**Six-axis foundry robot arm for rental**

**Who needs it and why**
- A rental firm places robots with die-casting foundries for peaks of work. The arm takes hot castings out of the die.
- Units are moved often, run three shifts, get sprayed with release agent and are sometimes driven into their end stops.

**What it must do**
- Carry 225 kg at 2.55 m reach, measured from axis 1 to the wrist centre.
- Hold 1,320 Nm about axes 4 and 5 and 650 Nm about axis 6, which allows a load centred 0.6 m from the wrist.
- Speeds, axes 1 to 6: 100, 90, 90, 170, 120 and 190°/s.
- Ranges: ±180°, −65/+85°, −180/+70°, ±300°, ±120°, ±360°.
- Bring three separately switched air lines to the tool, with hose package and a plain starter tool supplied.

**What it must fit**
- Tool flange: ISO 9409-1-160.
- The firm's floor plates: eight M24 on an 800 mm circle, in pairs 15° apart on the diagonals.
- The firm's 400 V drive cabinet: one power and one signal cable. 24 V stays on when the motors are stopped.
- Site services: 6 bar air, 24 V and field bus.

**Hard use**
- IP67 for gears, motors and electronics.
- An overrun at full speed on axes 1 to 3 may spoil only cheap parts that are changed on site.
- With motor power cut, each axis can be released by hand to free a person.
- After a repair, every axis is set to zero with hand tools.
- Position is kept for nine months in store without power.

**Limits**
- At most 2,000 kg with hose package and tool, for the firm's two-tonne cranes.
- 400 arms a year.
- Works cost aim: €38,000 without cabinet.

## Design

**What 225 kg at 2.55 m asks of the joints**

The payload weighs 2,207 N. Lengths of 320 mm from axis 1 to axis 2, 1,075 mm for the lower arm, and 200 mm up and 1,142 mm along for the forearm reach 320 + 1,075 × sin 85° + √(200² + 1,142²) = 2,550 mm at axis 2's front limit.

With the load at the flange, 2.43 m from axis 2, the payload alone asks 2,207 × 2.43 = 5.4 kNm. With the arm's own weight I estimate 13.5 kNm. Axis 3 sees 2,207 × 1.74 = 3.8 kNm from a load 0.6 m beyond the wrist, plus the forearm. The drive of axis 1 lifts no weight and sees only inertia and friction.

**Holding the arm up without another tonne**

A drive for 13.5 kNm would need over twice the 5.8 kNm that a 36 Nm motor gives through 190:1. A counterweight 0.7 m behind axis 2 would have to supply the missing 7.7 kNm, so it would weigh 7,700 / (9.81 × 0.7) = 1,120 kg and break the 2,000 kg limit.

I use a spring balancer. Three nested springs in a swinging can pull on a crank 165 mm from axis 2. They are slackest with the arm upright, and leaning either way stretches the linkage. At the front limit the pull is about 61 kN on a 162 mm lever, or 9.9 kNm. The drive's share is then 3.6 kNm. Nearer to upright the springs help less, and I estimate that the drive's share stays just under its rated 5.8.

**An arm held from one side**

A parallel linkage would keep motor 3 low, but its bars fall into line within the 250° that axis 3 must turn. Motor 3 therefore sits at the elbow. A lower arm borne on both sides needs a second shoulder bearing and a wider frame. I hang it on one side, on the main bearings of reducer 2, and motor 2 sits behind the frame's shoulder wall. The price is a tilting load from arm and balancer on those bearings.

Sixteen M16 screws on a 160 mm circle hold that reducer. At a friction of 0.15 they would carry 20 kNm against a motor peak of 16. A diamond-coated washer raises friction to 0.4: 16 × 104 kN × 0.4 × 0.08 m = 53 kNm.

**Six drives from three motor sizes**

The cost aim favours few variants, so axes 1 to 3 share one motor, 4 and 5 another, and 6 has a small one. All have brakes and resolvers.

- Axis 1: 5:1 gears and a hollow 37:1 reducer. 100°/s needs 3,083 rpm of 3,100.
- Axes 2 and 3: 190:1, 2,850 rpm.
- Axis 4: two spur stages, 56:1, 1,587 rpm of 2,000. 26 Nm × 56 = 1,456 Nm before losses, rated 1,380.
- Axis 5: 72.7:1, 1,454 rpm of 2,000, rated 1,500 Nm.
- Axis 6: 105:1, 3,325 rpm of 3,400, rated 680 Nm.

**Wrist motors at the wrist**

Driving axes 5 and 6 from the elbow takes nested shafts and bevel pairs, each adding play and cost. Motors 5 and 6 weigh 14 and 6 kg. Placed in the wrist they load axis 3 by about 170 Nm, some 3% of its rating, so they go there.

Axis 5 has a bought bevel-planetary gearbox across the fork, then a pinion, two idlers and a 50-tooth wheel of module 4. At 3,000 Nm the wheel sees 30 kN at its 100 mm pitch radius. Two idlers halve that for each tooth. Their pins are eccentric by 0.2 mm and are turned until the play is gone.

Axis 4 keeps fixed centres. Each mesh has 0.1 mm of backlash, which gives 0.1/148.75 + 0.1/(85 × 7) rad, or 2.9 minutes at the tube. Gear cover and housing are both iron, so they grow alike in heat.

**Leads that live with twisting**

Outside loops at axis 1 would catch on foundry equipment. Five leads instead rise through the hollow reducer as a loose, greased bundle. They twist over 600 mm between the base and a clamp high on the frame: 180° / 0.6 m = 300° a metre, within the cables' 360°. An acetal guide with a rounded bore keeps them off the steel sleeve.

In the forearm, the leads of motors 5 and 6 lie as five-turn coils with about 2.5 m free, so ±300° becomes 120° a metre. Each has a plug at both ends and is renewed alone.

**Ends of travel that can be hit**

A fixed stop on axis 1 would take its own width out of the full turn. A steel lever on the base therefore tips 16° either way, and a rubber collar rights it. In an overrun it bends at an estimated 110 kN through 36 mm, takes up 4 kJ and is replaced. At full reach, 0.6 m beyond the wrist, the payload alone brings ½ × 225 × (3.15 × 1.745)² = 3.4 kJ. With the arm's own mass I estimate some 6 kJ, which is half as much again as the lever takes. A thicker lever than this 30 mm one must take it all; its size and the force on base and frame have to be worked out.

Axes 2 and 3 have rubber blocks, each on one screw. I estimate 3.1 and 1.1 kJ for them.

**Iron, sand and 400 sets a year**

Welded frames need long hours of welding and stress relief. Aluminium castings have under half of iron's stiffness, and the mass limit does not call for them. Base, frame, arms, wrist and balancer can are sand cast in ductile iron: pattern cost is modest at 400 a year, and hollow sections come from cores. Machined faces carry 3 mm of stock. Faced rims are cast bevelled, so milling leaves a finished edge.

The rear cap and wrist covers are cast aluminium. Gears are 16MnCr5, hobbed, hardened and ground. Flat covers are laser-cut sheet.

**Spray, air and the cabinet**

Gear cases run in oil behind fluororubber seals. Base and lower arm are open below and drain; the connectors and harness breakouts are sealed themselves. One 40-contact connector takes motor power and brakes, and a round socket takes signals. A sealed pocket in the frame holds the resolver board, its battery and the brake board, whose six buttons reach through the cover and lie sunk in a guard. A valve island on the elbow switches three air lines to the starter tool. A field bus that ended in the frame would be out of a tool's reach, so a pair in the cable to the elbow leads it on to a socket on the elbow's breakout.

**Building it and putting it back to work**

Reducer 1 goes into the frame, and both onto the base. Reducer 2 and the lower arm follow. Elbow and wrist are built on the bench. The balancer is closed in a press, and jack screws hold its springs while the crank pin goes in with the arm upright. The harness is laid after that, untwisted, with axis 1 at zero; hose package and tool come last. Each joint has a pair of 6 mm holes; a straightedge across their gauge pins finds zero.

**Check against the brief**

- Reach: met, 2,550 mm.
- Payload of 225 kg at the flange: to be tested at the worst pose, where by estimate axis 2 is just under its rated torque.
- Wrist torques: met, as holding 1,320, 1,320 and 650 Nm takes 23.6, 18.2 and 6.2 Nm of the motors' rated 26, 26 and 8.
- Load 0.6 m out, in the worst poses: met at a standstill by the brakes if the cabinet closes them at each longer stop, which the firm has yet to confirm; they hold 65 × 190 = 12.4 kNm against 1.07 × 5.8 = 6.2. On their motors axes 2 and 3 are about 7% and 3% over rated torque; they may pass there but not dwell. Their mean torque over a working cycle is to be tested.
- Speeds: met by motor speed, tightest on axis 1.
- Ranges: met by the bare arm. With the outside hose package the full turns of axes 4 and 6 are to be tested, as the hose winds round the wrist; the slack it needs must be worked out first.
- Flange: met, eleven M12 on 160 mm. Floor plate: met, eight M24 on 800 mm in pairs 15° apart. Air and 24 V: met, with a valve for each of three lines. Cabinet: one power and one signal cable, as asked; their plugs are to be agreed with the firm.
- Field bus: met, from a socket on the base through the frame's breakout to the socket on the elbow's.
- IP67: to be tested.
- Overruns on axes 1 to 3: missed on axis 1, whose lever's 4 kJ is by estimate too little at full reach. To be tested on axes 2 and 3, as the energy that the nitrile blocks take is unproven.
- Hand release: met, a button for each brake on 24 V that stays on. A freed axis may drop, so a way to prop the arm has to be worked out. Zero setting: met, gauge pins at all six joints.
- Nine months in store: 2,600 mAh / 0.27 mA gives 13 months by estimate; to be tested.
- Mass: met as drawn, 1,740 of 2,000 kg.
- Three shifts and frequent moves: the life of gears, bearings and leads and the strength of the lifting lugs are not shown, and need working out.
- Cost: still to be costed against €38,000. Shared motors, sand castings and flat covers serve it.

Trade-offs; I accept that of the hose:
- Axis 5 has no damper. Just past its range the turning disc meets the fork, which bears motor torque but not a full-speed overrun, so it relies on the controller's limits. A rubber buffer must stop it first, lest the fork break and drop a casting; its size and room beyond ±120° have to be worked out.
- The outer spring reaches about 800 MPa at the front limit, so it is preset after coiling. Its fatigue life is still to be calculated; if that falls short, it needs thicker wire with more coils, and so a longer can.
- Reducer 2's bearings carry the one-sided arm, by estimate within their momentary rating of 30 kNm. That rating is for shocks only. The working load, with 61 kN × 0.2 m = 12 kNm from the balancer alone, must be kept within the lasting rating, if need be by a larger, heavier reducer.
- The hose must be drawn through its one-piece holders.

The model that follows still lacks these remedies for lever, buffer and shoulder bearings; all three must be in before release.

design.py (build123d, millimetres) builds the pieces and their assembly, and ends with product, the parts list, where each made piece names the folder of its shop programs. Its other words: bodies: what moves as one, the first standing still; joins: how the copies of a body hold; joints: a tree, each at 0 in the pose drawn; stops: copies that meet at the end of a range; loops: pins that close a linkage; couples: gears, screws, belts and cables; followers: pushed along until they touch; springs: their two ends; cables: drawn only; order: each copy with the way it comes from, and how far; show: about six seconds of the product at work; stands: false if it is held, hung or bolted down; mounted: what a wall, door or bench holds; pushed: stays until it is moved on; bends: pressed aside as the other moves; yearly: how many are made in a year; spec: the ratings, loads, sizes and flows of such a product; drives: what moves each axis; tools: tool points with their payload; tolerances: datums, sizes and fits that matter, by piece. Part 1 of 5:

FILE: design.py
"""Six-axis foundry robot, 225 kg at 2.55 m, with its hose package and stub tool."""
import math
from collections import namedtuple
from functools import cache

from build123d import *


# ================================================================ how sizes are written
X, Y, Z, O = Vector(1, 0, 0), Vector(0, 1, 0), Vector(0, 0, 1), Vector(0, 0, 0)
PITCH = {3: 0.5, 4: 0.7, 5: 0.8, 6: 1, 8: 1.25, 10: 1.5, 12: 1.75, 16: 2, 20: 2.5, 24: 3}  # ISO 261
CLEAR = {3: 3.4, 4: 4.5, 5: 5.5, 6: 6.6, 8: 9, 10: 11, 12: 13.5, 16: 17.5, 24: 28}  # ISO 273
POINT = 0.3  # length of a drill's point, in diameters

# Machined features. way points out of the metal; at lies on the finished floor; the cut rises from there.
Seat = namedtuple("Seat", "way at d rise core lead spigot", defaults=(0, 0, 0))  # round face or bore; core: the hole already there
Pad = namedtuple("Pad", "way at size rise r")  # flat face or pocket with corners of radius r
Holes = namedtuple("Holes", "way spots d depth kind through sink pitch lead", defaults=(False, None, None, 0))  # sink: counterbore (d, rise); lead: chamfer of an open mouth
Round = namedtuple("Round", "outside inside edge", defaults=((), 0.8))  # turned piece: (radius, z) lines and its chamfer
Gear = namedtuple("Gear", "module teeth z0 z1 thinned")  # thinned: by so much is each tooth under size
Ring = namedtuple("Ring", "bore d width")  # bearing, bush or lip seal
Motor = namedtuple("Motor", "flange plate body corner length cover pcd screw pilot shaft nose socket rotor stack shank key")  # shank, key: of its pinion
Gasket = namedtuple("Gasket", "stock rim windows holes hole", defaults=(7,))  # rim, windows: corners, or a diameter
Damper = namedtuple("Damper", "size high")
Washer = namedtuple("Washer", "ring bolts screw dowels dowel")  # friction washer: the circles and sizes of the screws and dowels that pass it
Clamp = namedtuple("Clamp", "rim thick cables screws")  # cables: (u, v, diameter) of each
Junction = namedtuple("Junction", "size ports sockets outlet", defaults=(None, None))  # ports: (way, offset from the middle of that face, diameter) of each cable


def on(way, at=O, turn=0):
    """The place whose z points along way."""
    return Location(Plane(origin=at, x_dir=X if abs(way.X) < 0.01 else Y if abs(way.Y) < 0.01 else Z, z_dir=way)) * Rot(0, 0, turn)


def polar(r, angle, centre=(0, 0)):
    return centre[0] + r * math.cos(math.radians(angle)), centre[1] + r * math.sin(math.radians(angle))


def spot(place, *xyz):
    return (place * Pos(*xyz)).position


def circle(pcd, angles, at=O, way=Z):
    """Spots on a bolt circle: a count (set half a pitch off the axes) or a list of angles."""
    angles = [(k + 0.5) * 360 / angles for k in range(angles)] if isinstance(angles, int) else angles
    return [spot(on(way, at), *polar(pcd / 2, a)) for a in angles]


def grid(xs, ys, zs):
    return [Vector(x, y, z) for x in xs for y in ys for z in zs]


def box(u0, u1, v0, v1, r=0):
    return [(u0, v0, r), (u1, v0, r), (u1, v1, r), (u0, v1, r)]


def centred(size, r=0, centre=(0, 0)):
    return box(centre[0] - size[0] / 2, centre[0] + size[0] / 2, centre[1] - size[1] / 2, centre[1] + size[1] / 2, r)


def steps(z, *lengths):
    """The (radius, z) line of a stepped shaft or bore: where it starts, then (diameter, where that ends)."""
    line = []
    for d, end in lengths:
        ramp = 2 * bool(line and abs(line[-1][0] - d / 2) < 0.5)  # a step too small for a shoulder
        line, z = line + [(d / 2, z + ramp), (d / 2, end)], end
    return line


def inset(corners, by):
    """An anticlockwise outline moved inward."""
    moved = []
    for a, b, c in zip(corners[-1:] + corners[:-1], corners, corners[1:] + corners[:1]):
        m, n = (Z.cross(Vector(q[0] - p[0], q[1] - p[1])).normalized() for p, q in ((a, b), (b, c)))
        p = Vector(*b[:2]) + (m + n) * (by / (1 + m.dot(n)))
        moved.append((p.X, p.Y, max(b[2] - math.copysign(1, m.cross(n).Z) * by, 4)))
    return moved


def tapped(way, spots, d, depth=None, **more):
    return Holes(way, spots, d, depth or 2 * d, "tap", **more)


def clearance(way, spots, screw, depth, sink=None, **more):
    return Holes(way, spots, CLEAR[screw], depth, "drill", True, sink, **more)


def groove(way, at, bore):
    """The groove of an O-ring in a face."""
    return Seat(way, at - way * GROOVE, bore + 2 * CORD + 1, GROOVE, spigot=bore - 1)


def key_seat(name, d, z, r):
    """The pocket of a square-ended key in a shaft along z; its corners of radius r lie beyond the key."""
    width, _, length, depth = KEYS[name]
    return Pad(X, Vector(d / 2 - depth, 0, z), (width, length + 2 * r), depth + 1, r)


def pinion_keyway(motor):
    return key_seat(motor.key, motor.socket, PINION_KEY_Z, KEYS[motor.key][0] / 2 - 0.5)


def centres(a, b):
    return a.module * (a.teeth + b.teeth) / 2


def lug_screws(junction, way, at):
    return tapped(way, circle(junction.size[0] + 18, (0, 180), at, way), 6, 13)


def sync_hole(way, at):
    """One of a pair across a joint: at the axis's zero a straightedge touches the gauge pins in both."""
    return Holes(way, [at + way], 6, 9, "full ream")


# ================================================================ axes
SHOULDER = Vector(320, 0, 780)
ARM_LENGTH, ELBOW_OFFSET, FOREARM, FLANGE_OUT = 1075, 200, 1142, 200
POSE = {1: -90, 2: -55, 3: 51, 4: 0, 5: -90, 6: 0}
RANGE = {1: (-180, 180), 2: (-65, 85), 3: (-180, 70), 4: (-300, 300), 5: (-120, 120), 6: (-360, 360)}  # the controller's; the stops of axes 1 to 3 lie within a degree beyond
STOCK = 3  # machining stock on castings
SKIM = STOCK + 1  # height of a facing cut
EDGE_BREAK, CAST_BREAK = 0.5, 1  # chamfers where a hand meets a plate, and a faced rim of a casting
BEVEL = STOCK + CAST_BREAK  # such a rim is cast bevelled, so that facing leaves the chamfer and no burr
SHRINK, FIRM, TIGHT, SNUG = 0.08, 0.05, 0.03, 0.02  # interference of shrink and press fits
SLIP, PUSH = 0.04, 0.02  # play of pilots and of ground pins, off the shaft
WIDE, CLOCKING = 0.15, 0.2  # more room in bores that centre no gear, and round a dowel that only clocks
CORD, GROOVE, SHIM, SHEET = 3, 2.4, 0.5, 5  # O-ring cord and its groove's depth; middle size of the shims; flat covers
FOAM, NITRILE = (3, 2), (1.5, 1.2)  # gasket sheet: as cut, and as squeezed
ROOT_ROUNDING = ((0.22, -0.5), (0.02, -0.27), (0, 0), (0.02, 0.27), (0.22, 0.5))  # of each gear, in modules
OIL_PLUG, OIL_PITCH = 16, 1.5  # DIN 908 M16 x 1.5
KEYS = {"Wheel": (28, 16, 50, 10), "Layshaft": (8, 7, 18, 4), "Pinion": (6, 6, 20, 3.5), "Small pinion": (4, 4, 20, 2.5)}  # DIN 6885 B: width, height, length, depth in the shaft

# ================================================================ bought drive units: catalogue sizes
# Each pinion sits in its motor's shaft over a key, whose way also vents the socket. It stops on its shoulder, or on motors 4 and 5 on the socket's floor.
# Those two are pushed in, so no force passes the motor's bearings: a central screw holds that of motor 4, and the bevel pinion traps that of motor 5. The others are shrunk in.
PILOT_LENGTH, SOCKET_DEPTH, PINION_KEY_Z, MEDIUM_SOCKET_R = 5, 40, 24, 43
LARGE = Motor(flange=180, plate=18, body=170, corner=45, length=205, cover=45, pcd=200, screw=12, pilot=130, shaft=38, nose=40, socket=22, rotor=100, stack=110, shank=38, key="Pinion")
MEDIUM = Motor(flange=130, plate=13, body=120, corner=28, length=215, cover=35, pcd=145, screw=8, pilot=110, shaft=35, nose=25, socket=22, rotor=76, stack=132, shank=SOCKET_DEPTH, key="Pinion")
SMALL = Motor(flange=100, plate=13, body=96, corner=26, length=150, cover=28, pcd=115, screw=8, pilot=80, shaft=20, nose=18, socket=12, rotor=58, stack=72, shank=38, key="Small pinion")
REDUCER_RATIO, BEVEL_RATIO = {1: 37, 2: 190, 3: 190, 5: 16, 6: 105}, 2  # gearbox 5 has a bevel pair ahead of its two planetary stages
# bolt circles: diameter, count
CARRIER_1, CASE_1, HUB_1, SLEEVE_BOLTS = (280, 16), (482, 24), (176, 8), (160, 4)
CARRIER_2, CASE_2, HUB_BOLTS = (160, 16), (390, 24), (214, 6)
CASE_3, CASE_6, CARRIER_6, WHEEL_5_BOLTS = (356, 20), (158, 12), (72, 8), (74, 10)
CASE_5 = (164, [hand * a for hand in (-1, 1) for a in (65, 110, 155)])  # none lies toward the fork's throat
CARRIER_2_DOWELS, WHEEL_5_DOWELS, CARRIER_6_DOWELS = (170, (0, 180)), (40, (0, 180)), (CARRIER_6[0], (0, 135))
# Each washer hangs on its joint's dowels, and raises the friction from 0.15 to 0.4: the screws of axes 2, 5 and 6 then hold 53, 8.2 and 4.4 kN m.
FRICTION_WASHERS = {
    "Friction washer": Washer(Ring(124, 183, SHIM), CARRIER_2, 16, CARRIER_2_DOWELS, 8),
    "Tilt friction washer": Washer(Ring(20, 96, SHIM), WHEEL_5_BOLTS, 12, WHEEL_5_DOWELS, 8),
    "Disc friction washer": Washer(Ring(48, 96, SHIM), CARRIER_6, 10, CARRIER_6_DOWELS, 6),
}
CLUSTER = ((256, (-15, -5, 5, 15)), (216, (-12, 0, 12)), (176, (-7.5, 7.5)))  # three of these hold carrier 3
PILOT = {"carrier 1": 340, "case 1": 440, "hub 1": 150, "carrier 2": 200, "case 2": 340, "carrier 3": 296, "case 3": 330, "case 5": 144, "nose 5": 90, "case 6": 140, "carrier 6": 116}
FRONT_BEARING, REAR_BEARING, LAYSHAFT_BEARING = Ring(120, 180, 38), Ring(110, 170, 38), Ring(25, 52, 16.25)  # 32024, 32022, 30205
TILT_BEARING, IDLER_BEARING = Ring(100, 140, 20), Ring(30, 55, 34)  # 71920, SL18 5006
EAR_BEARING, EYE_BEARING, ROD_BUSH = Ring(50, 72, 22), Ring(50, 90, 23), Ring(60, 65, 40)  # NA 4910, 22210, ISO 3547
SLEEVE_SEAL, FRONT_SEAL, REAR_SEAL = Ring(130, 160, 12), Ring(180, 200, 13), Ring(90, 110, 12)  # DIN 3760
DRUM_SEAL, TILT_SEAL, ROD_SEAL, EYE_SEAL = Ring(360, 400, 20), Ring(100, 120, 8), Ring(60, 75, 8), Ring(60, 90, 8)

# ================================================================ gears
CENTRE_GEAR, PINION_1 = Gear(3, 125, 0, 25, 0.12), Gear(3, 25, -52, -22, 0.12)
# Each mesh of axis 4 has 0.1 of backlash, which 0.137 of centre error would close. Bores, dowels and run-out add up to 0.13 at worst, and housing and cover are both iron, and grow alike.
WHEEL_4, LAYSHAFT_4 = Gear(2.5, 119, 0, 40, 0.05), Gear(2.5, 17, -247, -197, 0.05)  # with the next pair, 2.9 minutes of play at the tube
LAY_WHEEL_4, PINION_4 = Gear(1.25, 136, 0, 20, 0.07), Gear(1.25, 17, -35, -10, 0.03)
WHEEL_5, IDLER_5, PINION_5 = (Gear(4, count, 122, 156, 0.015) for count in (50, 23, 22))
LOOP_TEETH = 17  # whole pitches round the ring of wheel 5, idler, pinion and idler

# ================================================================ base (z up from the floor, connector box toward -y)
BASE_HALF, BASE_WALL, PLINTH_TOP, BOX_TOP, FOOT_TOP = 395, 22, 100, 200, 50
NECK_TOP, CARRIER_1_Z, NECK_UNDER = 205, 200, 168
PLINTH = [(-BASE_HALF, -470, 0), (BASE_HALF, -470, 0), (BASE_HALF, 386, 380), (-BASE_HALF, 386, 380)]
PLINTH_ROOM = [(-373, -480, 0), (373, -480, 0), (373, 364, 358), (-373, 364, 358)]
NECK = [(0, 90), (325, 90), (215, 152, 60), (190, 182, 30), (190, NECK_TOP - CAST_BREAK), (190 - BEVEL, NECK_TOP + STOCK), (0, NECK_TOP + STOCK)]
NECK_ROOM = [(0, 70), (305, 70), (195, 132, 40), (168, NECK_UNDER - STOCK, 6), (62, NECK_UNDER - STOCK), (62, 220), (0, 220)]
BOX_SIDE = [(-680, -STOCK), (-385, -STOCK), (-385, 80), (-440, BOX_TOP, 20), (-755, BOX_TOP, 10)]
BOX_END = [(-BASE_HALF, -STOCK), (BASE_HALF, -STOCK), (BASE_HALF, BOX_TOP, 32), (-BASE_HALF, BOX_TOP, 32)]
BOX_ROOM = [(-376, -10), (376, -10), (376, 180, 18), (-376, 180, 18)]
PANEL_Y, BULKHEAD, BOX_FRONT = -668, 22, -462
PANEL_WINDOWS = (box(-278, -2, 32, 156, 12), box(48, 345, 32, 156, 12))
HATCH, HATCH_WINDOW, HATCH_Z = box(-356, 356, -672, -484, 14), box(-325, 325, -640, -515, 20), 201
TUNNEL = [(-115, 60), (115, 60), (85, 150, 25), (-85, 150, 25)]
TUNNEL_ROOM = [(-92, 55), (92, 55), (68, 130, 12), (-68, 130, 12)]
LIFT_LUG, LIFT_EYE = [(-480, 150), (-480, 190), (-425, 240, 30), (-372, 190, 30), (-360, 85), (-420, 85)], (-418, 190, 26)
BASE_RIBS, BASE_RIB = (0, 45, 90, 135, 180, 225, 315), [(185, 15), (380, 15), (380, 85), (300, 85), (185, 150)]
FOOT, FOOT_POCKET, FOOT_WALL = box(335, 446, -98, 98, 42), box(358, 452, -86, 86, 36), box(338, 472, -106, 106, 50)
FOOT_ANGLES = (45, 135, 225, 315)
FLOOR_BOLTS = circle(800, [a + side for a in FOOT_ANGLES for side in (-7.5, 7.5)], Z * FOOT_TOP)  # eight M24
# The frame's lug tips the stop lever either way until it lies on the end of its pocket, and the collar rights it.
# In an overrun the lever bends along its taper at about 110 kN, takes up 4 kJ in 36 mm, and is renewed.
LEVER_X, LEVER_THICK, LEVER_HALF, LEVER_BOSS_TOP, LEVER_PIN_Z, LEVER_PIN_D, LEVER_TIP = -363, 30, 52, 108, 45, 24, 16
LEVER_BOSS = box(-400, -322, -98, 98, 20)
LEVER = [(-LEVER_HALF, -40, 50), (LEVER_HALF, -40, 50), (LEVER_HALF, 90, 40), (21, 215, 60), (21, 290, 12), (-21, 290, 12), (-21, 215, 60), (-LEVER_HALF, 90, 40)]
LEVER_END = [polar(up, 90 - LEVER_TIP, polar(LEVER_HALF, -LEVER_TIP, (0, LEVER_PIN_Z))) for up in (25, 90)]  # (y, z)
LEVER_POCKET = [(hand * y, z) for hand in (1, -1) for y, z in [(LEVER_END[0][0], -10), *LEVER_END][::hand]]
COLLAR, COLLAR_WINDOW, COLLAR_THICK = box(-34, 36, -90, 90, 10), centred((LEVER_THICK, 2 * LEVER_HALF - 1), 0.5), 6
LEVER_CUTS = dict(pin=Holes(Z, [Z * LEVER_THICK], LEVER_PIN_D + 0.25, LEVER_THICK, "drill", True))
STOP_PIN = Round(steps(-70, (LEVER_PIN_D + TIGHT, 0)), edge=1)
STOP_PIN_CUTS = dict(puller=tapped(Z, [O], 10, 12))
HATCH_SCREWS = grid((-341, -114, 114, 341), (-657, -499), [HATCH_Z])
PANELS = {"Blank": (-371, -294), "Customer": (-292, 22), "Connector": (24, 371)}
PANEL_Z = (8, 175)
PANEL_GASKET = box(PANELS["Blank"][0], PANELS["Connector"][1], *PANEL_Z, 12)
PANEL_SCREWS = {name: grid([(x0 + x1) / 2] if name == "Blank" else (x0 + 13, (x0 + x1) / 2, x1 - 13), [PANEL_Y], (19, 166)) for name, (x0, x1) in PANELS.items()}
POWER_SOCKETS = {"Customer": (-186, 94), "Connector": (145, 94)}  # size 16B bulkhead housings
SOCKET_CUTOUT, SOCKET_SCREWS = (35, 84), (32, 103)
BUS_SOCKET = (-254, 134)  # the one with a square face
SPARE_AT, SPARE_CUTOUT = (BUS_SOCKET[0], 64), (30, 52)  # shut by a blanking plug
ROUND_SOCKETS = {"Customer": [(-127, 138), BUS_SOCKET], "Connector": [(207, 68)]}
AIR_INLETS = {"Customer": [(-130, 50), (-33, 50)], "Connector": []}
PORT, PORT_PITCH = 20, 1  # thread of round sockets and air inlets
PANEL_CUTS = {name: dict(
    connector_screws=tapped(Z, [Vector(u, v, SHEET) for u, v, _ in centred(SOCKET_SCREWS, 0, POWER_SOCKETS[name])], 4, SHEET, through=True),
    ports=tapped(Z, [Vector(*p, SHEET) for p in ROUND_SOCKETS[name] + AIR_INLETS[name]], PORT, SHEET, through=True, pitch=PORT_PITCH),
) for name in POWER_SOCKETS}
GAUGE_AT = Vector(0, -305, 152)  # calibration pad
GLAND, GLAND_PITCH, BASE_GLAND = 25, 1.5, Vector(-156, -348, PLINTH_TOP)
GAUGE_COVER = box(-28, 28, -29, 29, 6)
# The earth lug lies on a milled boss under the hatch, which is masked in painting and greased; its screw has a toothed washer and no locking patch.
EARTH_AT, EARTH_BOSS, LUG_THICK, LUG_REACH, TOOTHED_WASHER = Vector(23, -612, 150), box(6, 40, -660, -595, 12), 2, 26, Ring(8.4, 15, 0.8)
BASE_CLAMP = Clamp(box(-128, 128, 58, 134, 10), 16, {"power": (40, 76, 26), "signal": (68, 90, 10), "customer": (-48, 106, 26), "air": (-48, 74, 16), "bus": (-18, 122, 8)},
                   clearance(Z, grid((-112, 112), [110], [16]), 6, 16))
BASE_CUTS = dict(
    sole=Pad(-Z, Vector(0, -150, 0), (900, 1200), SKIM, 40),
    under=Seat(-Z, Z * NECK_UNDER, 316, SKIM, core=124),
    top=Seat(Z, Z * NECK_TOP, 390, SKIM, core=124),
    pilot=Seat(Z, Z * CARRIER_1_Z, PILOT["carrier 1"] + WIDE, NECK_TOP - CARRIER_1_Z, core=124, lead=1),
    bore=Seat(Z, Z * (NECK_UNDER - 1), SLEEVE_SEAL.bore + 1, CARRIER_1_Z - NECK_UNDER + 1, core=124),
    hatch=Pad(Z, Vector(0, -578, HATCH_Z), (730, 200), SKIM, 10),
    gauge=Pad(Z, GAUGE_AT, (80, 80), SKIM, 10),
    **{f"washer_face_{k + 1}": Seat(Z, p, 52, STOCK, lead=CAST_BREAK) for k, p in enumerate(FLOOR_BOLTS)},
    floor_bolts=clearance(Z, FLOOR_BOLTS, 24, FOOT_TOP, lead=CAST_BREAK),
    carrier_screws=clearance(-Z, circle(*CARRIER_1, Z * NECK_UNDER), 16, CARRIER_1_Z - NECK_UNDER),
    sleeve_screws=tapped(-Z, circle(*SLEEVE_BOLTS, Z * NECK_UNDER), 8),
    hatch_screws=tapped(Z, HATCH_SCREWS, 6, 13),
    gauge_screw=tapped(Z, [GAUGE_AT], 6, 13),
    panel_screws=tapped(-Y, sum(PANEL_SCREWS.values(), []), 6, 13),
    gland=tapped(Z, [BASE_GLAND], GLAND, BASE_WALL, through=True, pitch=GLAND_PITCH),
    earth_face=Seat(Z, EARTH_AT, 44, SKIM),
    earth_screw=tapped(Z, [EARTH_AT], 8, 17),
    clamp_screws=tapped(-Y, [Vector(p.X, BOX_FRONT, p.Y) for p in BASE_CLAMP.screws.spots], 6, 13),
    lever_pin=Holes(-X, [Vector(-400, 0, LEVER_PIN_Z)], LEVER_PIN_D, 71, "full ream", lead=CAST_BREAK),
    sync_1=sync_hole(-Y, Vector(0, -190, 197)),
)

# ================================================================ frame (as the base; the arm points to +x)
SKIRT_Z, DECK_UNDER, DECK_TOP, CASE_1_FLANGE, CENTRE_GEAR_Z = 290, 385, 410, 32, 350
SKIRT = [(0, SKIRT_Z - STOCK), (268 - BEVEL, SKIRT_Z - STOCK), (268, SKIRT_Z + CAST_BREAK), (270, 352, 6), (295, 362, 6), (295, 392, 14), (255, DECK_TOP, 30), (0, DECK_TOP)]
SKIRT_ROOM = [(0, 280), (217, 280), (217, 312), (226, 318), (226, 338), (252, 345, 6), (252, DECK_UNDER, 14), (68, DECK_UNDER), (68, 420), (0, 420)]
SKIRT_RIBS, SKIRT_RIB = 20, box(255, 291, -19, 19, 8)
MOTOR_1_ANGLE = 100
MOTOR_1 = Vector(*polar(centres(CENTRE_GEAR, PINION_1), MOTOR_1_ANGLE), 440)
MOTOR_PAD = 196
CARRIER_2_Y, MOTOR_2_Y, ARM_FOOT_Y = 75, 180, -100
DRUM = [(0, -35), (260, -35, 8), (260, 112, 28), (205, 114, 10), (190, 142, 20), (0, 142)]
DRUM_ROOM = [(0, -50), (197, -50), (197, 30, 10), (228, 48, 10), (228, 88, 16), (180, 90, 10), (166, 116, 10), (110, 116, 10), (110, CARRIER_2_Y - 8), (60, CARRIER_2_Y - 8),
             (60, 120), (78, 126, 4), (78, 156, 4), (62, 162), (62, 190), (0, 190)]
# z, rear, front, far face, radius of the far corners
PEDESTAL_ROWS = [(322, 205, 268, 70, 20), (365, 150, 350, 118, 44), (410, 100, 415, 132, 56), (470, 104, 474, 120, 50), (560, 104, 524, 108, 40), (670, 92, 560, 104, 34), (775, 80, 576, 102, 32)]
PEDESTAL_NEAR = -31
PEDESTAL_ROOM = [(130, 425, 12), (305, 425, 10), (305, 372, 8), (380, 410, 60), (472, 505, 100), (496, 588, 6), (400, 530, 150), (240, 530, 150), (130, 600, 8)]
PIVOT = Vector(-279, -215, 632)  # the balancer's trunnions
EAR_FACE, EAR_IN, EAR_THICK, EAR_SCREWS, EAR_FOOT = 47, 190, 40, 80, 36
EAR_X = PIVOT.X + EAR_FACE
INNER_WALL = [(EAR_X - STOCK, 531, 8), (-190, 500, 40), (-196, 395, 8), (130, 395, 8), (130, 830, 8), (45, 835, 12), (-10, 760, 60), (-150, 732, 200), (EAR_X - STOCK, 732, 8)]
WALL_FACE = PIVOT.Y + EAR_IN + EAR_THICK + 2  # the inner wall's, toward motor 1
ARCH = [(-92, 380), (92, 380), (92, 570, 70), (-92, 570, 70)]
# x, lower edge, upper edge, outer face, inner face
OUTER_WALL_ROWS = [(EAR_X - STOCK, 533, 729, -446, -404), (-205, 528, 729, -446, -404), (-175, 503, 730, -449, -406), (-145, 460, 732, -455, -410), (-115, 448, 735, -456, -412), (-80, 447, 739, -456, -412),
                   (-30, 447, 747, -456, -412), (30, 447, 760, -456, -412), (85, 447, 774, -456, -412), (102, 449, 776, -454, -413), (110, 457, 770, -447, -419)]
WALL_BOSS, WALL_SCOOP, WALL_PAD, WALL_PAD_SIZE = Vector(-107, -456, 591), Vector(12, -456, 432), Vector(5, 27, 665), (44, 150)
WALL_FOOT = [(-450, 480, 8), (-451, 452, 10), (-408, 415, 20), (-400, 382, 10), (-360, 382, 8), (-360, 408, 8), (-388, 432, 30), (-418, 480, 8)]
SHELF = [(-205, -170, 12), (-142, -300, 80), (-142, -394, 14), (165, -394, 24), (235, -140, 12), (0, -200, 12)]
TUB_WALL, TUB_FOOT, TUB_TOP, TUB_HIGH = [(84, -425), (104, -432), (175, -380, 60), (255, -20), (231, -20), (155, -364, 45)], 390, 492, 640
TUB_SIDE = [(-440, TUB_FOOT), (0, TUB_FOOT), (0, TUB_TOP), (-300, TUB_TOP, 150), (-440, TUB_HIGH)]  # (y, z): it rises to take the balancer's thrust from the outer wall
WALL_WEB_X, WALL_WEB_THICK = -98, 30  # under the balancer a web ties the outer wall's rear to the deck; the cable guide slides in past it
WALL_WEB = [(-425, 470), (-425, 572), (-335, 440, 150), (-200, 438, 150), (-110, 400), (-380, 400)]  # (y, z)
TUB_FLOOR = [(WALL_WEB_X, -385), (162, -385), (230, -80), (WALL_WEB_X, -180)]  # level with the deck, over which the tub drains
FORK_LUGS, FORK_LUG, FORK_LUG_Y = (-121, 146), [(-27, 348, 6), (27, 348, 6), (27, 424, 26), (-27, 424, 26)], -432
STOP_LUG = [(-390, 266, 6), (-352, 266, 6), (-345, 330, 30), (-280, 362), (-280, 390), (-390, 390)]
STOP_LUG_HALF, SYNC_BLOCK = 37, box(-14, 40, 356, 418, 8)
# An overrun at full speed and load squeezes a damper to a third: 3.1 kJ and 180 kN on axis 2, 1.1 kJ and 80 kN on axis 3. Its screw's head stays clear, and it is then renewed.
SHOULDER_DAMPER, DAMPER, DAMPER_FLOOR, DAMPER_GAP = Damper((54, 58), 100), Damper((36, 50), 80), 13, 2
HORN_ANGLE, DAMPER_ANGLE, STOP_R_2, HORN_TOP = 10, 18, 260, 289  # the horn stands ahead of the arm's line, and the middles of its dampers so far to each side
HORN_WAY = Z.rotate(Axis.Y, HORN_ANGLE)
REBATE_R, REBATE_Y = 228, 22
DRUM_LUG = [(0, 200), (110, 160), (40, HORN_TOP, 20), (0, HORN_TOP, 4)]  # from the face that a damper of axis 2 meets
POCKET_AT, POCKET_SIZE, POCKET_RIM = Vector(295, 215, 478), (220, 140), 18  # holds the boards
POCKET_SCREWS = [(u, v) for u in (-100, 0, 100) for v in (-61, 61)]
SIGNAL_GLAND = (180, 460)  # (y, z): drill, tap and plug gauge come to it in line, over motor 1's pad
POCKET_GLANDS = [Vector(POCKET_AT.X - POCKET_SIZE[0] / 2, *at) for at in (SIGNAL_GLAND, (148, 478), (148, 513))]
BATTERY_AT = Vector(POCKET_AT.X, PEDESTAL_NEAR + 24, POCKET_AT.Z)
BATTERY_PACK, BOOT_LENGTH = Junction((66, 48, 40), {}), 20
JUNCTION_1 = Vector(-130, WALL_FACE, 660)
FRAME_JUNCTION = Junction((130, 90, 70), {
    "power": (-Y, X * -40, 26), "trunk": (Y, X * 18, 36), "bus": (-Y, Vector(52, 0, 20), 8), "resolvers": (Y, Vector(52, 0, 18), 14), "brakes": (Y, Vector(53, 0, -6), 12),
    "motor 1": (Z, Vector(-48, -20), 16), "resolver 1": (Z, Vector(-48, 22), 9), "motor 2": (Y, Vector(-50, 0, 14), 16), "resolver 2": (Y, Vector(-22, 0, 20), 9)})
# The five leads of axis 1 rise as a close bundle from their bend in the base to a clamp high on the inner wall, and twist all the way: greased, untied, and held by nothing between.
# They are laid untwisted with axis 1 at its zero. The cables are robot cables for +-360 degrees of torsion a metre, and the air hose is of torsion-proof polyurethane.
BUNDLE = {"power": (0, -16, 26), "customer": (-10, 12, 26), "air": (14, 7, 16), "signal": (20, -10, 10), "bus": (-19, -10, 8)}  # as it lies in that clamp
TWIST_FOOT, TWIST_RUN = 120, 600
# Each sags from the base's clamp to its bend, and that is its slack.
BASE_BENDS = {"power": (95, 2), "customer": (95, -19), "air": (98, 0), "signal": (100, 25), "bus": (60, -4)}  # radius, and degrees off the tunnel's line
FRAME_CLAMP_AT = Vector(WALL_PAD.X, 84, TWIST_FOOT + TWIST_RUN)
BUNDLE_WAY = (Vector(1, 18, DECK_TOP + 6), Vector(4, 66, 590))  # its middle, in the guide and at the foot of the wall's pad
CLAMP_DEEP, CLAMP_BACK, CLAMP_NOTCH = 108, WALL_FACE - FRAME_CLAMP_AT.Y, (WALL_PAD_SIZE[0] / 2 + 2, WALL_PAD.Y + 2 - FRAME_CLAMP_AT.Y)
CLAMP_FOOT = [(45, CLAMP_BACK, 4), (CLAMP_NOTCH[0], CLAMP_BACK), (*CLAMP_NOTCH, 2)]
FRAME_CLAMP = Clamp([(-45, CLAMP_BACK + CLAMP_DEEP, 2), (45, CLAMP_BACK + CLAMP_DEEP, 2), *CLAMP_FOOT, *((-u, *rest) for u, *rest in CLAMP_FOOT[::-1])], 20, BUNDLE,
                    clearance(Y, grid((-36, 36), [CLAMP_BACK + CLAMP_DEEP], [10]), 8, CLAMP_DEEP))  # stands astride the pad, which locates it
# The bundle runs loose through a guide on the deck, whose rounded bore keeps it off the sleeve's rim.
DECK_GUIDE, DECK_GUIDE_THICK, DECK_GUIDE_BORE, DECK_GUIDE_ROUND = box(-74, 74, -98, 98, 60), 12, 104, 5
DECK_GUIDE_CUTS = dict(screws=clearance(Z, grid([0], (-85, 85), [DECK_GUIDE_THICK]), 6, DECK_GUIDE_THICK))
ARCH_CLAMP = Clamp(box(42, 90, 470, 600, 8), 14, {"customer": (63, 519, 26), "air": (60, 488, 16)},
                   clearance(-Z, grid((54, 78), [586], [0]), 6, 14))  # keeps the swing of axis 2 from the bundle
FRAME_CUTS = dict(
    skirt=Seat(-Z, Z * SKIRT_Z, 560, SKIM, core=430),
    pilot_1=Seat(-Z, Z * 319, PILOT["case 1"] + WIDE, 319 - SKIRT_Z, core=434, lead=1),
    seal=Seat(-Z, Z * (DECK_UNDER + SLEEVE_SEAL.width), SLEEVE_SEAL.d, SLEEVE_SEAL.width, core=136, lead=1),
    case_screws=tapped(-Z, circle(*CASE_1, Z * SKIRT_Z), 12),
    motor_1=Pad(Z, MOTOR_1, (MOTOR_PAD + 4,) * 2, SKIM, 10),
    motor_1_pilot=Seat(Z, MOTOR_1 - Z * 8, LARGE.pilot, 8, core=124, lead=1),
    motor_1_screws=tapped(Z, circle(LARGE.pcd, 4, MOTOR_1), 12),
    drum_seal=Seat(-Y, SHOULDER + Y * -13, DRUM_SEAL.d, 22, core=394, lead=1),
    hub=Seat(-Y, SHOULDER + Y * (CARRIER_2_Y - 5), 230, SKIM, core=120),
    pilot_2=Seat(-Y, SHOULDER + Y * CARRIER_2_Y, PILOT["carrier 2"], 5, core=120, lead=1),
    carrier_screws=tapped(-Y, circle(*CARRIER_2, SHOULDER + Y * CARRIER_2_Y, Y), 16, 30),
    carrier_dowels=Holes(-Y, circle(*CARRIER_2_DOWELS, SHOULDER + Y * CARRIER_2_Y, Y), 8 + CLOCKING, 12, "drill"),
    motor_2=Pad(Y, SHOULDER + Y * MOTOR_2_Y, (240, 240), SKIM, 40),
    motor_2_pilot=Seat(Y, SHOULDER + Y * (MOTOR_2_Y - 8), LARGE.pilot, 8, core=124, lead=1),
    motor_2_screws=tapped(Y, circle(LARGE.pcd, 4, SHOULDER + Y * MOTOR_2_Y, Y), 12),
    pocket=Pad(Y, POCKET_AT, (224, 144), SKIM, 16),
    pocket_screws=tapped(Y, [POCKET_AT + Vector(u, 0, v) for u, v in POCKET_SCREWS], 6, 13),
    oil_2=tapped(Y, circle(280, (60, 250), SHOULDER + Y * 141, Y), OIL_PLUG, 26, through=True, sink=(24, 6), pitch=OIL_PITCH),
    oil_1=tapped(Z, [Vector(-200, 90, DECK_TOP - 1), Vector(120, 185, DECK_TOP - 1)], OIL_PLUG, 25, through=True, sink=(24, 2), pitch=OIL_PITCH),
    **{f"{name}_ear": Pad(-X, Vector(EAR_X, PIVOT.Y + side * (EAR_IN + EAR_THICK / 2), PIVOT.Z), (80, 290), SKIM, 40) for name, side in (("outer", -1), ("inner", 1))},
    ear_screws=tapped(-X, [PIVOT + p for p in grid([EAR_FACE], (-EAR_IN - EAR_THICK / 2, EAR_IN + EAR_THICK / 2), (-EAR_SCREWS, EAR_SCREWS))], 16, 30),
    battery_screws=lug_screws(BATTERY_PACK, Y, BATTERY_AT),
    glands=tapped(-X, POCKET_GLANDS, GLAND, POCKET_RIM, through=True, pitch=GLAND_PITCH),
    junction_screws=lug_screws(FRAME_JUNCTION, Y, JUNCTION_1),
    guide_screws=tapped(Z, [Vector(p.X, p.Y, DECK_TOP) for p in DECK_GUIDE_CUTS["screws"].spots], 6, 13),
    clamp_screws=tapped(Y, [FRAME_CLAMP_AT + p - Y * CLAMP_DEEP for p in FRAME_CLAMP.screws.spots], 8, 15),
    arch_screws=tapped(Y, [Vector(p.X, WALL_FACE, p.Y) for p in ARCH_CLAMP.screws.spots], 6, 13),
    wall_holes=tapped(-Y, grid((-48, 25), [WALL_BOSS.Y], [707]), 8, 14),
    pad_holes=tapped(Y, circle(110, (90, 270), WALL_PAD, Y), 8, 14),
    sync_1=sync_hole(-X, Vector(-291, 0, 310)),
    sync_2=sync_hole(HORN_WAY, SHOULDER + Y * 40 + HORN_WAY * 260),
)
SLEEVE = Round(steps(-8, (180, 0), (SLEEVE_SEAL.bore + 0.9, 30), (SLEEVE_SEAL.bore, 238)), steps(-8, (116, 238)), 1.5)
SLEEVE_CUTS = dict(screws=clearance(-Z, circle(*SLEEVE_BOLTS, Z * -8), 8, 8))
CENTRE_BLANK = Round(steps(0, (381, 25)), steps(0, (PILOT["hub 1"], 13), (330, 25)))
CENTRE_CUTS = dict(screws=clearance(Z, circle(*HUB_1, Z * 13), 8, 13))
PINION_1_BLANK = Round(steps(-52, (81, -22), (36, 0), (LARGE.socket + TIGHT, LARGE.shank)))
PINION_1_CUTS = dict(keyway=pinion_keyway(LARGE))
BOARD_THICK, BOARD_SIZE, BOARD_HOLE, BOARD_POSTS = 1.6, (150, 84), 3.2, [(u, v) for u in (-69, 0, 69) for v in (-36, 36)]
POST_LENGTH, BUTTONS, BUTTON_D, BUTTON_PROUD, BOOT_HOLE = 20, [(-55 + 22 * k, 26) for k in range(6)], 12, 3, 15
BRAKE_PLUGS, RESOLVER_PLUGS = [(x + 1.25, -27) for x, _ in BUTTONS], [(-50 + 20 * k, 28) for k in range(6)]
BRAKE_INLET, INLET_REACH, BRAKE_PLUG_REACH = (-51, 6), 19, 10  # the brake board's plugs lie flat and go in from its edges; mated, they end so far from their pins
LOOP_Y = 84  # where the leads turn in the pocket
GUARD, GUARD_WINDOW, GUARD_THICK = centred((176, 40), 19, (0, BUTTONS[0][1])), centred((132, 20), 9, (0, BUTTONS[0][1])), 12  # the buttons lie sunk in it
BOARD_COVER_CUTS = dict(
    posts=tapped(-Z, [Vector(*p) for p in BOARD_POSTS], 3, SHEET, through=True),
    guard_screws=tapped(Z, grid((-77, 77), [BUTTONS[0][1]], [SHEET]), 6, SHEET, through=True),
)
GUARD_CUTS = dict(screws=clearance(Z, [Vector(p.X, p.Y, GUARD_THICK) for p in BOARD_COVER_CUTS["guard_screws"].spots], 6, GUARD_THICK))

# ================================================================ lower arm (origin on axis 2, z toward axis 3)
ARM_OUT, ARM_WALL, ARM_HEAD_Y, HEAD_FLOOR_Y, DISH_Y = -340, 15, -190, -218, -140
ARM_HEAD = Z * ARM_LENGTH
# z, rear edge, front edge, inner face, and how far the outer face stands in from the rear and front edges
ARM_ROWS = [(-120, -150, 192, -112, 14, 30), (0, -140, 232, -112, 14, 48), (120, -104, 238, -112, 14, 66), (240, -55, 232, -116, 14, 72), (360, -58, 217, -134, 16, 68),
            (490, -105, 204, -165, 20, 60), (620, -142, 199, -190, 22, 54), (750, -173, 197, -212, 24, 50), (870, -196, 201, -222, 24, 46), (970, -208, 206, -223, 24, 36),
            (1060, -203, 196, -223, 24, 28), (1150, -140, 138, -223, 20, 20)]
ARM_ROOM_END = 980
DISH_R = 119  # a cast groove, in which the facing cut runs out, rings the hub cover's seat
DISH_GROOVE = [(DISH_R + BEVEL, DISH_Y - STOCK), (DISH_R, DISH_Y + CAST_BREAK), (DISH_R - BEVEL, DISH_Y - STOCK)]
FOOT_PLATE = [(92, ARM_FOOT_Y + STOCK), (226 - BEVEL, ARM_FOOT_Y + STOCK), (226, ARM_FOOT_Y - CAST_BREAK), (226, DISH_Y - STOCK, 12), *DISH_GROOVE, (92, DISH_Y - STOCK)]
FOOT_MOUTH = [(-260, 122), (-70, 122, 30), (0, 142, 125), (125, 88, 90), (150, 20), (150, -200), (-260, -200)]
FOOT_SLOPE = [(-360, 95), (-185, -25, 120), (-146, -125), (-360, -125)]  # (y, z)
HEAD_BARREL = [(0, ARM_HEAD_Y + STOCK), (168 - BEVEL, ARM_HEAD_Y + STOCK), (168, ARM_HEAD_Y - CAST_BREAK), (162, -334), (0, -334)]
HEAD_MOUTH = [(0, HEAD_FLOOR_Y - STOCK), (143 - STOCK, HEAD_FLOOR_Y - STOCK), (143, HEAD_FLOOR_Y - 2 * STOCK), (148, -350), (0, -350)]
HEAD_SLOPE = [(-350, 955), (-296, 1065, 500), (-250, 1260), (-350, 1260)]  # (y, z)
ARM_BOSSES, ARM_PADS = [(x, z) for x in (-79, 79) for z in (497, 804)], [(-48, 860), (48, 860)]
INNER_BOSSES = [(x, y, z) for x in (-10, 130) for y, z in ((-138, 420), (-171, 570))]
ARM_WINDOW_AT, ARM_WINDOW, ARM_LID, ARM_LID_SCREWS = Vector(60, -148, 495), 76, 114, (96, (90, 270))
CLEAT_BOSSES = [Vector(p) for p in INNER_BOSSES[1::2]]
CLEAT_AT = Vector(0, -205, CLEAT_BOSSES[0].Z - 12)  # on a pad inside the arm, just over the window
ARM_CLEAT = Clamp(box(-26, 146, -84, 0, 6), 24, {"trunk": (84, -56, 36), "customer": (20, -56, 26), "air": (-8, -62, 16)}, tapped(Y, [Vector(p.X, 0, 12) for p in CLEAT_BOSSES], 8, 15))
FOOT_CLAMP_AT = Vector(157, DISH_Y - STOCK, -55)
FOOT_CLAMP = Clamp(box(-35, 35, -108, 0, 5), 46, {"trunk": (0, -28, 36), "customer": (0, -65, 26), "air": (0, -92, 16)}, clearance(-Y, grid((-26, 26), [-108], [23]), 8, 108))
HUB_BORE, OIL_PORTS_3 = 190, (164, (90, 330))
CRANK, CRANK_BOSS_Y, CRANK_FLOOR_Y, CRANK_BORE = 165, -188, -145, 48
CRANK_AT = Vector(PIVOT.X - SHOULDER.X, 0, PIVOT.Z - SHOULDER.Z).normalized() * CRANK  # the springs are slackest with the arm upright
HORN = [(-128, 234), (16, 234, 5), (16, HORN_TOP, 6), (-40, HORN_TOP, 40), (-138, 335)]  # (y, radius): carries the dampers of axis 2
HORN_WEB, HORN_WEB_SPAN = [(-82, -130), (82, -130), (22, -42), (-22, -42)], (238, 278)  # (across, y), and its radii: buttresses the horn
HORN_RIB = box(-170, -100, 250, 264)  # (y, z): inside the arm, from wall to wall under the horn
STOP_ANGLE_3, STOP_R_3, STOP_HALF_3 = 55, 230, 28
DAMPERS_2 = [tuple(v.rotate(Axis.Y, HORN_ANGLE + side * DAMPER_ANGLE) for v in (X * side, Vector(-side * SHOULDER_DAMPER.high / 2, -10, STOP_R_2))) for side in (-1, 1)]
DAMPERS_3 = [(way, ARM_HEAD + Vector(side * STOP_R_3 * sin, -203, -STOP_R_3 * cos) - way * (STOP_HALF_3 + DAMPER_GAP + DAMPER.high))
             for cos, sin in [polar(1, STOP_ANGLE_3)] for side in (-1, 1) for way in [Vector(side * cos, 0, sin)]]
CLUSTERS = [p for pcd, angles in CLUSTER for p in circle(pcd, [middle + a for middle in (30, 150, 270) for a in angles])]
ARM_CUTS = dict(
    foot=Seat(Y, Y * ARM_FOOT_Y, 458, SKIM, core=184),
    foot_pilot=Seat(Y, Y * (ARM_FOOT_Y - 6), PILOT["case 2"] + WIDE, 6, core=184, lead=1),
    head=Seat(Y, ARM_HEAD + Y * ARM_HEAD_Y, 344, SKIM),
    head_pilot=Seat(Y, ARM_HEAD + Y * (ARM_HEAD_Y - 4), PILOT["carrier 3"] + WIDE, 4, lead=1),
    dish=Seat(-Y, Y * DISH_Y, 2 * DISH_R, SKIM, core=184),
    hub_bore=Seat(-Y, Y * (ARM_FOOT_Y - 5), HUB_BORE + WIDE, ARM_FOOT_Y - 5 - DISH_Y, core=184),
    hub_ring=Seat(-Y, Y * (DISH_Y + GROOVE), HUB_BORE + 2 * CORD + 2, GROOVE, core=184),
    head_floor=Seat(-Y, ARM_HEAD + Y * HEAD_FLOOR_Y, 280, SKIM),
    crank=Seat(-Y, CRANK_AT + Y * CRANK_BOSS_Y, 90, SKIM, core=42),
    crank_bore=Seat(-Y, CRANK_AT + Y * CRANK_FLOOR_Y, CRANK_BORE, CRANK_FLOOR_Y - CRANK_BOSS_Y, lead=1),
    case_screws=tapped(Y, circle(*CASE_2, Y * ARM_FOOT_Y, Y), 12),
    carrier_screws=clearance(-Y, [spot(on(-Y, ARM_HEAD + Y * HEAD_FLOOR_Y), p) for p in CLUSTERS], 12, 24),
    hub_screws=tapped(-Y, circle(*HUB_BOLTS, Y * DISH_Y, Y), 8),
    crank_screw=tapped(-Y, [CRANK_AT + Y * CRANK_FLOOR_Y], 12, 23),
    plug_holes=Holes(-Y, circle(*OIL_PORTS_3, ARM_HEAD + Y * HEAD_FLOOR_Y, -Y), 24, 24, "drill", True),
    boss_holes=tapped(-Y, [Vector(x, ARM_OUT - 12, z) for x, z in ARM_BOSSES], 8, 14, lead=EDGE_BREAK),
    pad_holes=tapped(-Y, [Vector(x, ARM_OUT - 8, z + dz) for x, z in ARM_PADS for dz in (-4, 16)], 8, 12, lead=EDGE_BREAK),
    inner_holes=tapped(Y, [Vector(p) for p in INNER_BOSSES[::2]], 8, 12, lead=EDGE_BREAK),
    cleat_screws=clearance(Y, CLEAT_BOSSES, 8, CLEAT_BOSSES[0].Y - CLEAT_AT.Y),
    clamp_screws=tapped(-Y, [FOOT_CLAMP_AT + Vector(p.X, 0, p.Z) for p in FOOT_CLAMP.screws.spots], 8, 15),
    window=Seat(Y, ARM_WINDOW_AT, 130, SKIM, core=ARM_WINDOW),
    lid_screws=tapped(Y, circle(*ARM_LID_SCREWS, ARM_WINDOW_AT, Y), 6, 15),
    **{f"damper_{k + 1}": tapped(way, [at], 8, 14) for k, (way, at) in enumerate(DAMPERS_2 + DAMPERS_3)},
    sync_2=sync_hole(HORN_WAY, HORN_WAY * HORN_TOP),
    sync_3=sync_hole(Z, ARM_HEAD + Vector(0, -204, 167)),
)
HUB_COVER = [(0, -8), (98, -8), (99, -STOCK), (118, -STOCK), (117, 11, 2), (92, 11, 3), (80, 40, 20), (46, 52, 14), (40, 150, 6), (28, 152, 3), (26, 188, 5), (0, 188)]
HUB_COVER_ROOM = [(0, -10), (82, -10), (70, 28, 14), (32, 40, 10), (24, 135, 12), (0, 135)]
HUB_COVER_CUTS = dict(
    end=Seat(-Z, Z * -5, 204, SKIM, core=160),
    flange=Seat(-Z, O, 244, 6, spigot=HUB_BORE - SLIP),
    screws=clearance(Z, circle(*HUB_BOLTS, Z * 8), 8, 8, (16, 4)),
    guide_hole=tapped(Z, [Z * 188], 20, 30),
)

# ================================================================ balancer (origin on its trunnions, x along the rod)
CAN_REAR, CAN_FRONT, SPRING_FLOOR, SPRING_STEP, CAN_BOSS = -140, 372, 335, 5, 186
CAN = [(0, CAN_REAR - STOCK), (175, CAN_REAR - STOCK), (175, 352, 16), (112, CAN_FRONT - 2, 20), (76, CAN_FRONT - 2), (74, CAN_FRONT + STOCK), (0, CAN_FRONT + STOCK)]
CAN_ROOM = [(0, -150), (160, -150), (160, SPRING_FLOOR, 6), (120.5, SPRING_FLOOR), (119, SPRING_FLOOR - SPRING_STEP), (91.5, SPRING_FLOOR - SPRING_STEP), (90, SPRING_FLOOR - 2 * SPRING_STEP),
            (68, SPRING_FLOOR - 2 * SPRING_STEP), (67, 315, 3), (44, 315), (44, 390), (0, 390)]  # a step centres each spring
CAN_FLANGE = [(-90, -207, 120), (90, -207, 120), (196, -70, 150), (186, 105, 150), (80, 184, 120), (-80, 184, 120), (-186, 105, 150), (-196, -70, 150)]  # (y, z)
CAN_FLANGE_THICK, CAN_COVER_THICK, CAN_COVER_BORE = 58, 12, 40
CAN_BOLTS, CAN_CAP_BOLTS, GUIDE_BOLTS, PISTON_BOLTS = (346, [a + b for a in (45, 135, 225, 315) for b in (-16, 0, 16)]), (170, 4), (118, 4), (34, 4)
CAN_LUG = [(85, 168), (155, 168), (142, 202, 10), (98, 202, 10)]
TRUNNION_END = EAR_IN + 21
GUIDE_SEAT = 94
CAN_CUTS = dict(
    rear=Seat(-X, X * CAN_REAR, 450, SKIM, core=316),
    cover_screws=tapped(-X, circle(*CAN_BOLTS, X * CAN_REAR, X), 12),
    front=Seat(X, X * CAN_FRONT, 170, SKIM, core=88),
    guide_bore=Seat(X, X * 321, GUIDE_SEAT, CAN_FRONT - 321, core=88, lead=1),
    guide_ring=groove(X, X * CAN_FRONT, 100),
    guide_screws=tapped(X, circle(*GUIDE_BOLTS, X * CAN_FRONT, X), 8),
    **{f"{name}_trunnion": Seat(way, way * EAR_IN, 100, TRUNNION_END - EAR_IN, lead=1, spigot=EAR_BEARING.bore + SNUG) for name, way in (("outer", -Y), ("inner", Y))},
)
CAN_COVER_CUTS = dict(
    cap_screws=tapped(-Z, circle(*CAN_CAP_BOLTS), 6, CAN_COVER_THICK, through=True),
    jack_screws=tapped(-Z, circle(106, 4), 12, CAN_COVER_THICK, through=True),  # under the cap: with the arm upright, screws in these take the springs' load off the crank pin
)
CAP_RING = 136
CAN_CAP = Round([(96, 0), (96, 9), (70, 9), (52, 24)], [(CAP_RING / 2 + CORD, 0), (CAP_RING / 2 + CORD, GROOVE), (62, GROOVE), (47, 19)], 0.4)
CAN_CAP_CUTS = dict(screws=clearance(Z, circle(*CAN_CAP_BOLTS, Z * 9), 6, 9))
ROD_D, ROD_THREAD, ROD_PITCH, EYE_NECK, ROD_END = 60, 30, 2, -100, -552  # measured from the crank pin
ROD_THREADED = (EYE_NECK + 5, EYE_NECK + 5 + ROD_THREAD)
ROD = Round(steps(ROD_END, (ROD_D - SLIP, EYE_NECK), (ROD_THREAD - 3, ROD_THREADED[0]), (ROD_THREAD, ROD_THREADED[1])), edge=1.5)
ROD_CUTS = dict(piston_screws=tapped(-Z, circle(*PISTON_BOLTS, Z * ROD_END), 12))
PISTON = Round(steps(-32, (310, -12), (241, -4), (183, 4), (137, 12)), steps(-32, (90, -22), (14, 0), (ROD_D, 12)))
PISTON_CUTS = dict(screws=clearance(-Z, circle(*PISTON_BOLTS, Z * -22), 12, 22))
GUIDE = Round(steps(-140, (84, -50), (GUIDE_SEAT - SLIP, 0), (140, 8)), steps(-140, (ROD_BUSH.d, -100), (62, -72), (ROD_BUSH.d, -32), (ROD_SEAL.d, 8)))
GUIDE_CUTS = dict(screws=clearance(Z, circle(*GUIDE_BOLTS, Z * 8), 8, 8))
SPRINGS = {  # together they pull 29 kN with the arm upright and 61 kN at its front limit; the outer one is preset after coiling
    "Outer": dict(wire=32, outer=308, active_coils=5.25, free_length=610, hand="right", seat=-12, floor=SPRING_FLOOR),
    "Middle": dict(wire=25, outer=236, active_coils=7, free_length=580, hand="left", seat=-4, floor=SPRING_FLOOR - SPRING_STEP),
    "Inner": dict(wire=19, outer=178, active_coils=9, free_length=545, hand="right", seat=4, floor=SPRING_FLOOR - 2 * SPRING_STEP),
}
EYE_THICK, EYE_R = 44, 58
EYE = [(EYE_NECK, -24), (-EYE_R, -24, 11), (-EYE_R * 0.7, -EYE_R, 30), (EYE_R, -EYE_R, EYE_R), (EYE_R, EYE_R, EYE_R), (-EYE_R * 0.7, EYE_R, 30), (-EYE_R, 24, 11), (EYE_NECK, 24)]
EYE_CUTS = dict(
    bore=Seat(Z, -Z, EYE_BEARING.d - TIGHT, EYE_THICK + 1, lead=1),
    rod=tapped(-X, [Vector(EYE_NECK, 0, EYE_THICK / 2)], ROD_THREAD, 38, pitch=ROD_PITCH),
    grease=tapped(X, [Vector(EYE_R, 0, EYE_THICK / 2)], 8, 14, through=True, pitch=1),  # onto the bearing's lubrication groove
)
EYE_SPACE = CRANK_BOSS_Y - PIVOT.Y - EYE_BEARING.width / 2
EYE_SPACER = Round(steps(0, (EYE_SEAL.bore, EYE_SPACE)), steps(0, (EYE_BEARING.bore + 0.2, EYE_SPACE)), 0.5)
CRANK_PIN = Round(steps(-42, (CRANK_BORE + TIGHT, 1), (EYE_BEARING.bore - PUSH / 2, EYE_SPACE + EYE_BEARING.width), (EYE_SEAL.bore, 54)), steps(-42, (CLEAR[12], 18), (21, 54)))
CRANK_PIN_CUTS = dict(puller=tapped(Z, [Z * 54], 24, 20))
EAR = [(EAR_FACE, -95), (EAR_FACE, 95), (EAR_FACE - EAR_FOOT, 95, 4), (EAR_FACE - EAR_FOOT, 62, 10.5), (-66, 62, 62), (-66, -62, 62), (EAR_FACE - EAR_FOOT, -62, 10.5), (EAR_FACE - EAR_FOOT, -95, 4)]
EAR_CUTS = dict(
    bearing=Seat(Z, Z * (EAR_THICK - EAR_BEARING.width), EAR_BEARING.d - TIGHT, EAR_BEARING.width, lead=1),
    cap_bore=Seat(Z, -Z, 62, EAR_THICK - EAR_BEARING.width + 1),
    screws=clearance(-X, grid([EAR_FACE - EAR_FOOT + 1], (-EAR_SCREWS, EAR_SCREWS), [EAR_THICK / 2]), 16, EAR_FOOT - 1, (26, 8)),
)
EAR_CAP = Round(steps(EAR_BEARING.width + 0.5 - EAR_THICK, (62.08, 0), (78, 8)), [(20, -6), (26, 8)], 1.5)  # keeps the inner ring on its trunnion

# ================================================================ elbow housing (x along the tube, origin over axis 3)
AXIS_3 = Z * -ELBOW_OFFSET
CASE_3_Y, CASE_3_FLANGE, MOTOR_3_Y = -145, 30, -20
GEAR_FACE, GEAR_FLOOR, LAY_FLOOR, NOSE, COVER_REAR = -225, -199, -170, 235, -285
LAY_ANGLE, MOTOR_4_ANGLE = -20, 20
LAYSHAFT = polar(centres(WHEEL_4, LAYSHAFT_4), LAY_ANGLE)  # (y, z)
MOTOR_4 = Vector(-140, *polar(centres(LAY_WHEEL_4, PINION_4), MOTOR_4_ANGLE, LAYSHAFT))
FRONT_BEARING_X, REAR_BEARING_X, WHEEL_4_X, WHEEL_4_SHOULDER = 157, -168, -243, -176
BARREL = [(0, -190), (150, -190), (116, -160, 40), (113, 205, 30), (116, 212), (116, NOSE + STOCK), (0, NOSE + STOCK)]
BARREL_ROOM = [(0, -210), (78, -210), (78, -115), (92, -100, 10), (92, 125, 10), (82, 140), (82, 250), (0, 250)]
BELL = [(0, CASE_3_Y - STOCK), (207, CASE_3_Y - STOCK), (207, -100, 18), (186, -62, 30), (140, -34, 30), (0, -34)]
BELL_SKIN = [(0, -150), (190, -150), (182, -62, 20), (138, -36, 10), (0, -36)]
BELL_ROOM = [(0, -160), (162, -160), (162, -122), (168, -118), (168, -76, 3), (126, -76), (126, -50, 5), (62, -50), (62, 0), (0, 0)]
# z, rear, front, near face, far face, radius
SADDLE_ROWS = [(-240, -192, 192, -134, -98, 16), (-170, -204, 199, -134, -88, 21), (-115, -200, 188, -128, -74, 25), (-70, -192, 184, -119, -60, 27), (-10, -184, 192, -106, -48, 27)]
MOTOR_3_FLAT = box(-104, 104, -310, -103, 14)
GEAR_CASE = [(-180, -180, 178), (262, -180, 60), (330, -115, 45), (330, 52, 45), (62, 180, 178), (-180, 180, 178)]  # (y, z)
GEAR_BLOCK = [(40, -176, 20), (260, -176, 58), (326, -113, 42), (326, 49, 42), (200, 70, 60), (40, 70, 20)]
GEAR_RIM = 23
GEAR_SCREWS = [polar(168, a) for a in (90, 126, 162, 198, 234, 270)] + [(120, -168), (240, -168), (318, -90), (318, 20), (220, 91), (115, 141)]
GEAR_DOWELS = [polar(168, 144), (318, -35)]
BRACKET_XS, BRACKET_HALF, BRACKET_PAD, LEG_WIDTH, LIFT_BOSS = (-101, 92), 105, 116, 42, 128
LIFT_BOSS_INSIDE = [(0, 84), (14, 84, 6), (30, 100), (0, 100)]  # keeps the eye bolt's hole from the oil
CROSS_BAR, CROSS_BAR_SCREWS = (40, 20), (-55, 55)
BRACKET_SCREW_Z = BRACKET_PAD + CROSS_BAR[1] / 2
STOP_LUG_3 = [(-216, 202, 6), (-140, 202), (-140, 190), (-60, 180, 6), (-70, 225, 6), (-130, 250, 60), (-216, 250, 8)]  # (y, radius)
JUNCTION_2 = Vector(155, 124, 20)
ELBOW_JUNCTION = Junction((110, 84, 56), {
    "trunk": (-Y, X * 10, 36), "motor 3": (Y, Vector(36, 0, 10), 16), "resolver 3": (Y, Vector(36, 0, -16), 9), "motor 4": (X, Vector(0, -24, 8), 14)},
    tapped(Y, grid((-36, 2), [42], [32]), 23, 10, pitch=1),  # the leads of motors 5 and 6 plug in here
    tapped(-Y, [Vector(-32, -42, 28)], PORT, 16, pitch=PORT_PITCH))  # holds the socket for a tool's field bus, clear of motor 4 and its screws
ELBOW_CUTS = dict(
    bell=Seat(-Y, AXIS_3 + Y * CASE_3_Y, 392, SKIM, core=320),
    pilot_3=Seat(-Y, AXIS_3 + Y * -117, PILOT["case 3"], -117 - CASE_3_Y, core=324, lead=1),
    case_screws=tapped(-Y, circle(*CASE_3, AXIS_3 + Y * CASE_3_Y, Y), 12),
    motor_3=Pad(Y, AXIS_3 + Y * MOTOR_3_Y, (184, 184), SKIM, 20),
    motor_3_pilot=Seat(Y, AXIS_3 + Y * (MOTOR_3_Y - 8), LARGE.pilot, 8, core=124, lead=1),
    motor_3_screws=tapped(Y, circle(LARGE.pcd, 4, AXIS_3 + Y * MOTOR_3_Y, Y), 12, 20),
    junction_screws=lug_screws(ELBOW_JUNCTION, Y, JUNCTION_2),
    gear_face=Pad(-X, Vector(GEAR_FACE, 75, 0), (560, 400), SKIM, 40),
    rear_bearing=Seat(-X, X * (REAR_BEARING_X + REAR_BEARING.width), REAR_BEARING.d - TIGHT, REAR_BEARING_X + REAR_BEARING.width - GEAR_FLOOR, core=156, lead=1),
    lay_bearing=Seat(-X, Vector(LAY_FLOOR + LAYSHAFT_BEARING.width, *LAYSHAFT), LAYSHAFT_BEARING.d - TIGHT, LAYSHAFT_BEARING.width, lead=1),
    lay_relief=Seat(-X, Vector(LAY_FLOOR + LAYSHAFT_BEARING.width + 2, *LAYSHAFT), 42, 2),
    cover_screws=tapped(-X, [Vector(GEAR_FACE, *p) for p in GEAR_SCREWS], 8, 18),
    dowels=Holes(-X, [Vector(GEAR_FACE, *p) for p in GEAR_DOWELS], 8, 12, "ream"),
    nose=Seat(X, X * NOSE, 250, SKIM, core=164),
    front_seal=Seat(X, X * (NOSE - 15), FRONT_SEAL.d, 15, core=164, lead=1),
    flange_room=Seat(X, X * (NOSE - 23), FRONT_SEAL.bore + 6, 8, core=164),
    front_bearing=Seat(X, X * FRONT_BEARING_X, FRONT_BEARING.d - TIGHT, NOSE - 23 - FRONT_BEARING_X, core=164, lead=1),
    motor_4=Pad(X, MOTOR_4, (160, 140), SKIM, 12),
    motor_4_pilot=Seat(X, MOTOR_4 - X * 7, MEDIUM.pilot, 7, core=50, lead=1),
    motor_4_screws=tapped(X, circle(MEDIUM.pcd, 4, MOTOR_4, X), 8),
    **{f"bracket_pad_{k + 1}": Pad(Z, Vector(x, 0, BRACKET_PAD), (64, 220), SKIM, 32) for k, x in enumerate(BRACKET_XS)},
    bracket_screws=tapped(Z, grid(BRACKET_XS, CROSS_BAR_SCREWS, [BRACKET_PAD]), 12, 18),
    lifting_eye=tapped(Z, [Z * LIFT_BOSS], 16, 28),  # an eye bolt DIN 580 M16 seats on its collar
    sync_3=sync_hole(Z, AXIS_3 + Vector(0, -138, 207)),
    sync_4=sync_hole(Z, Vector(224, 0, 116)),
)
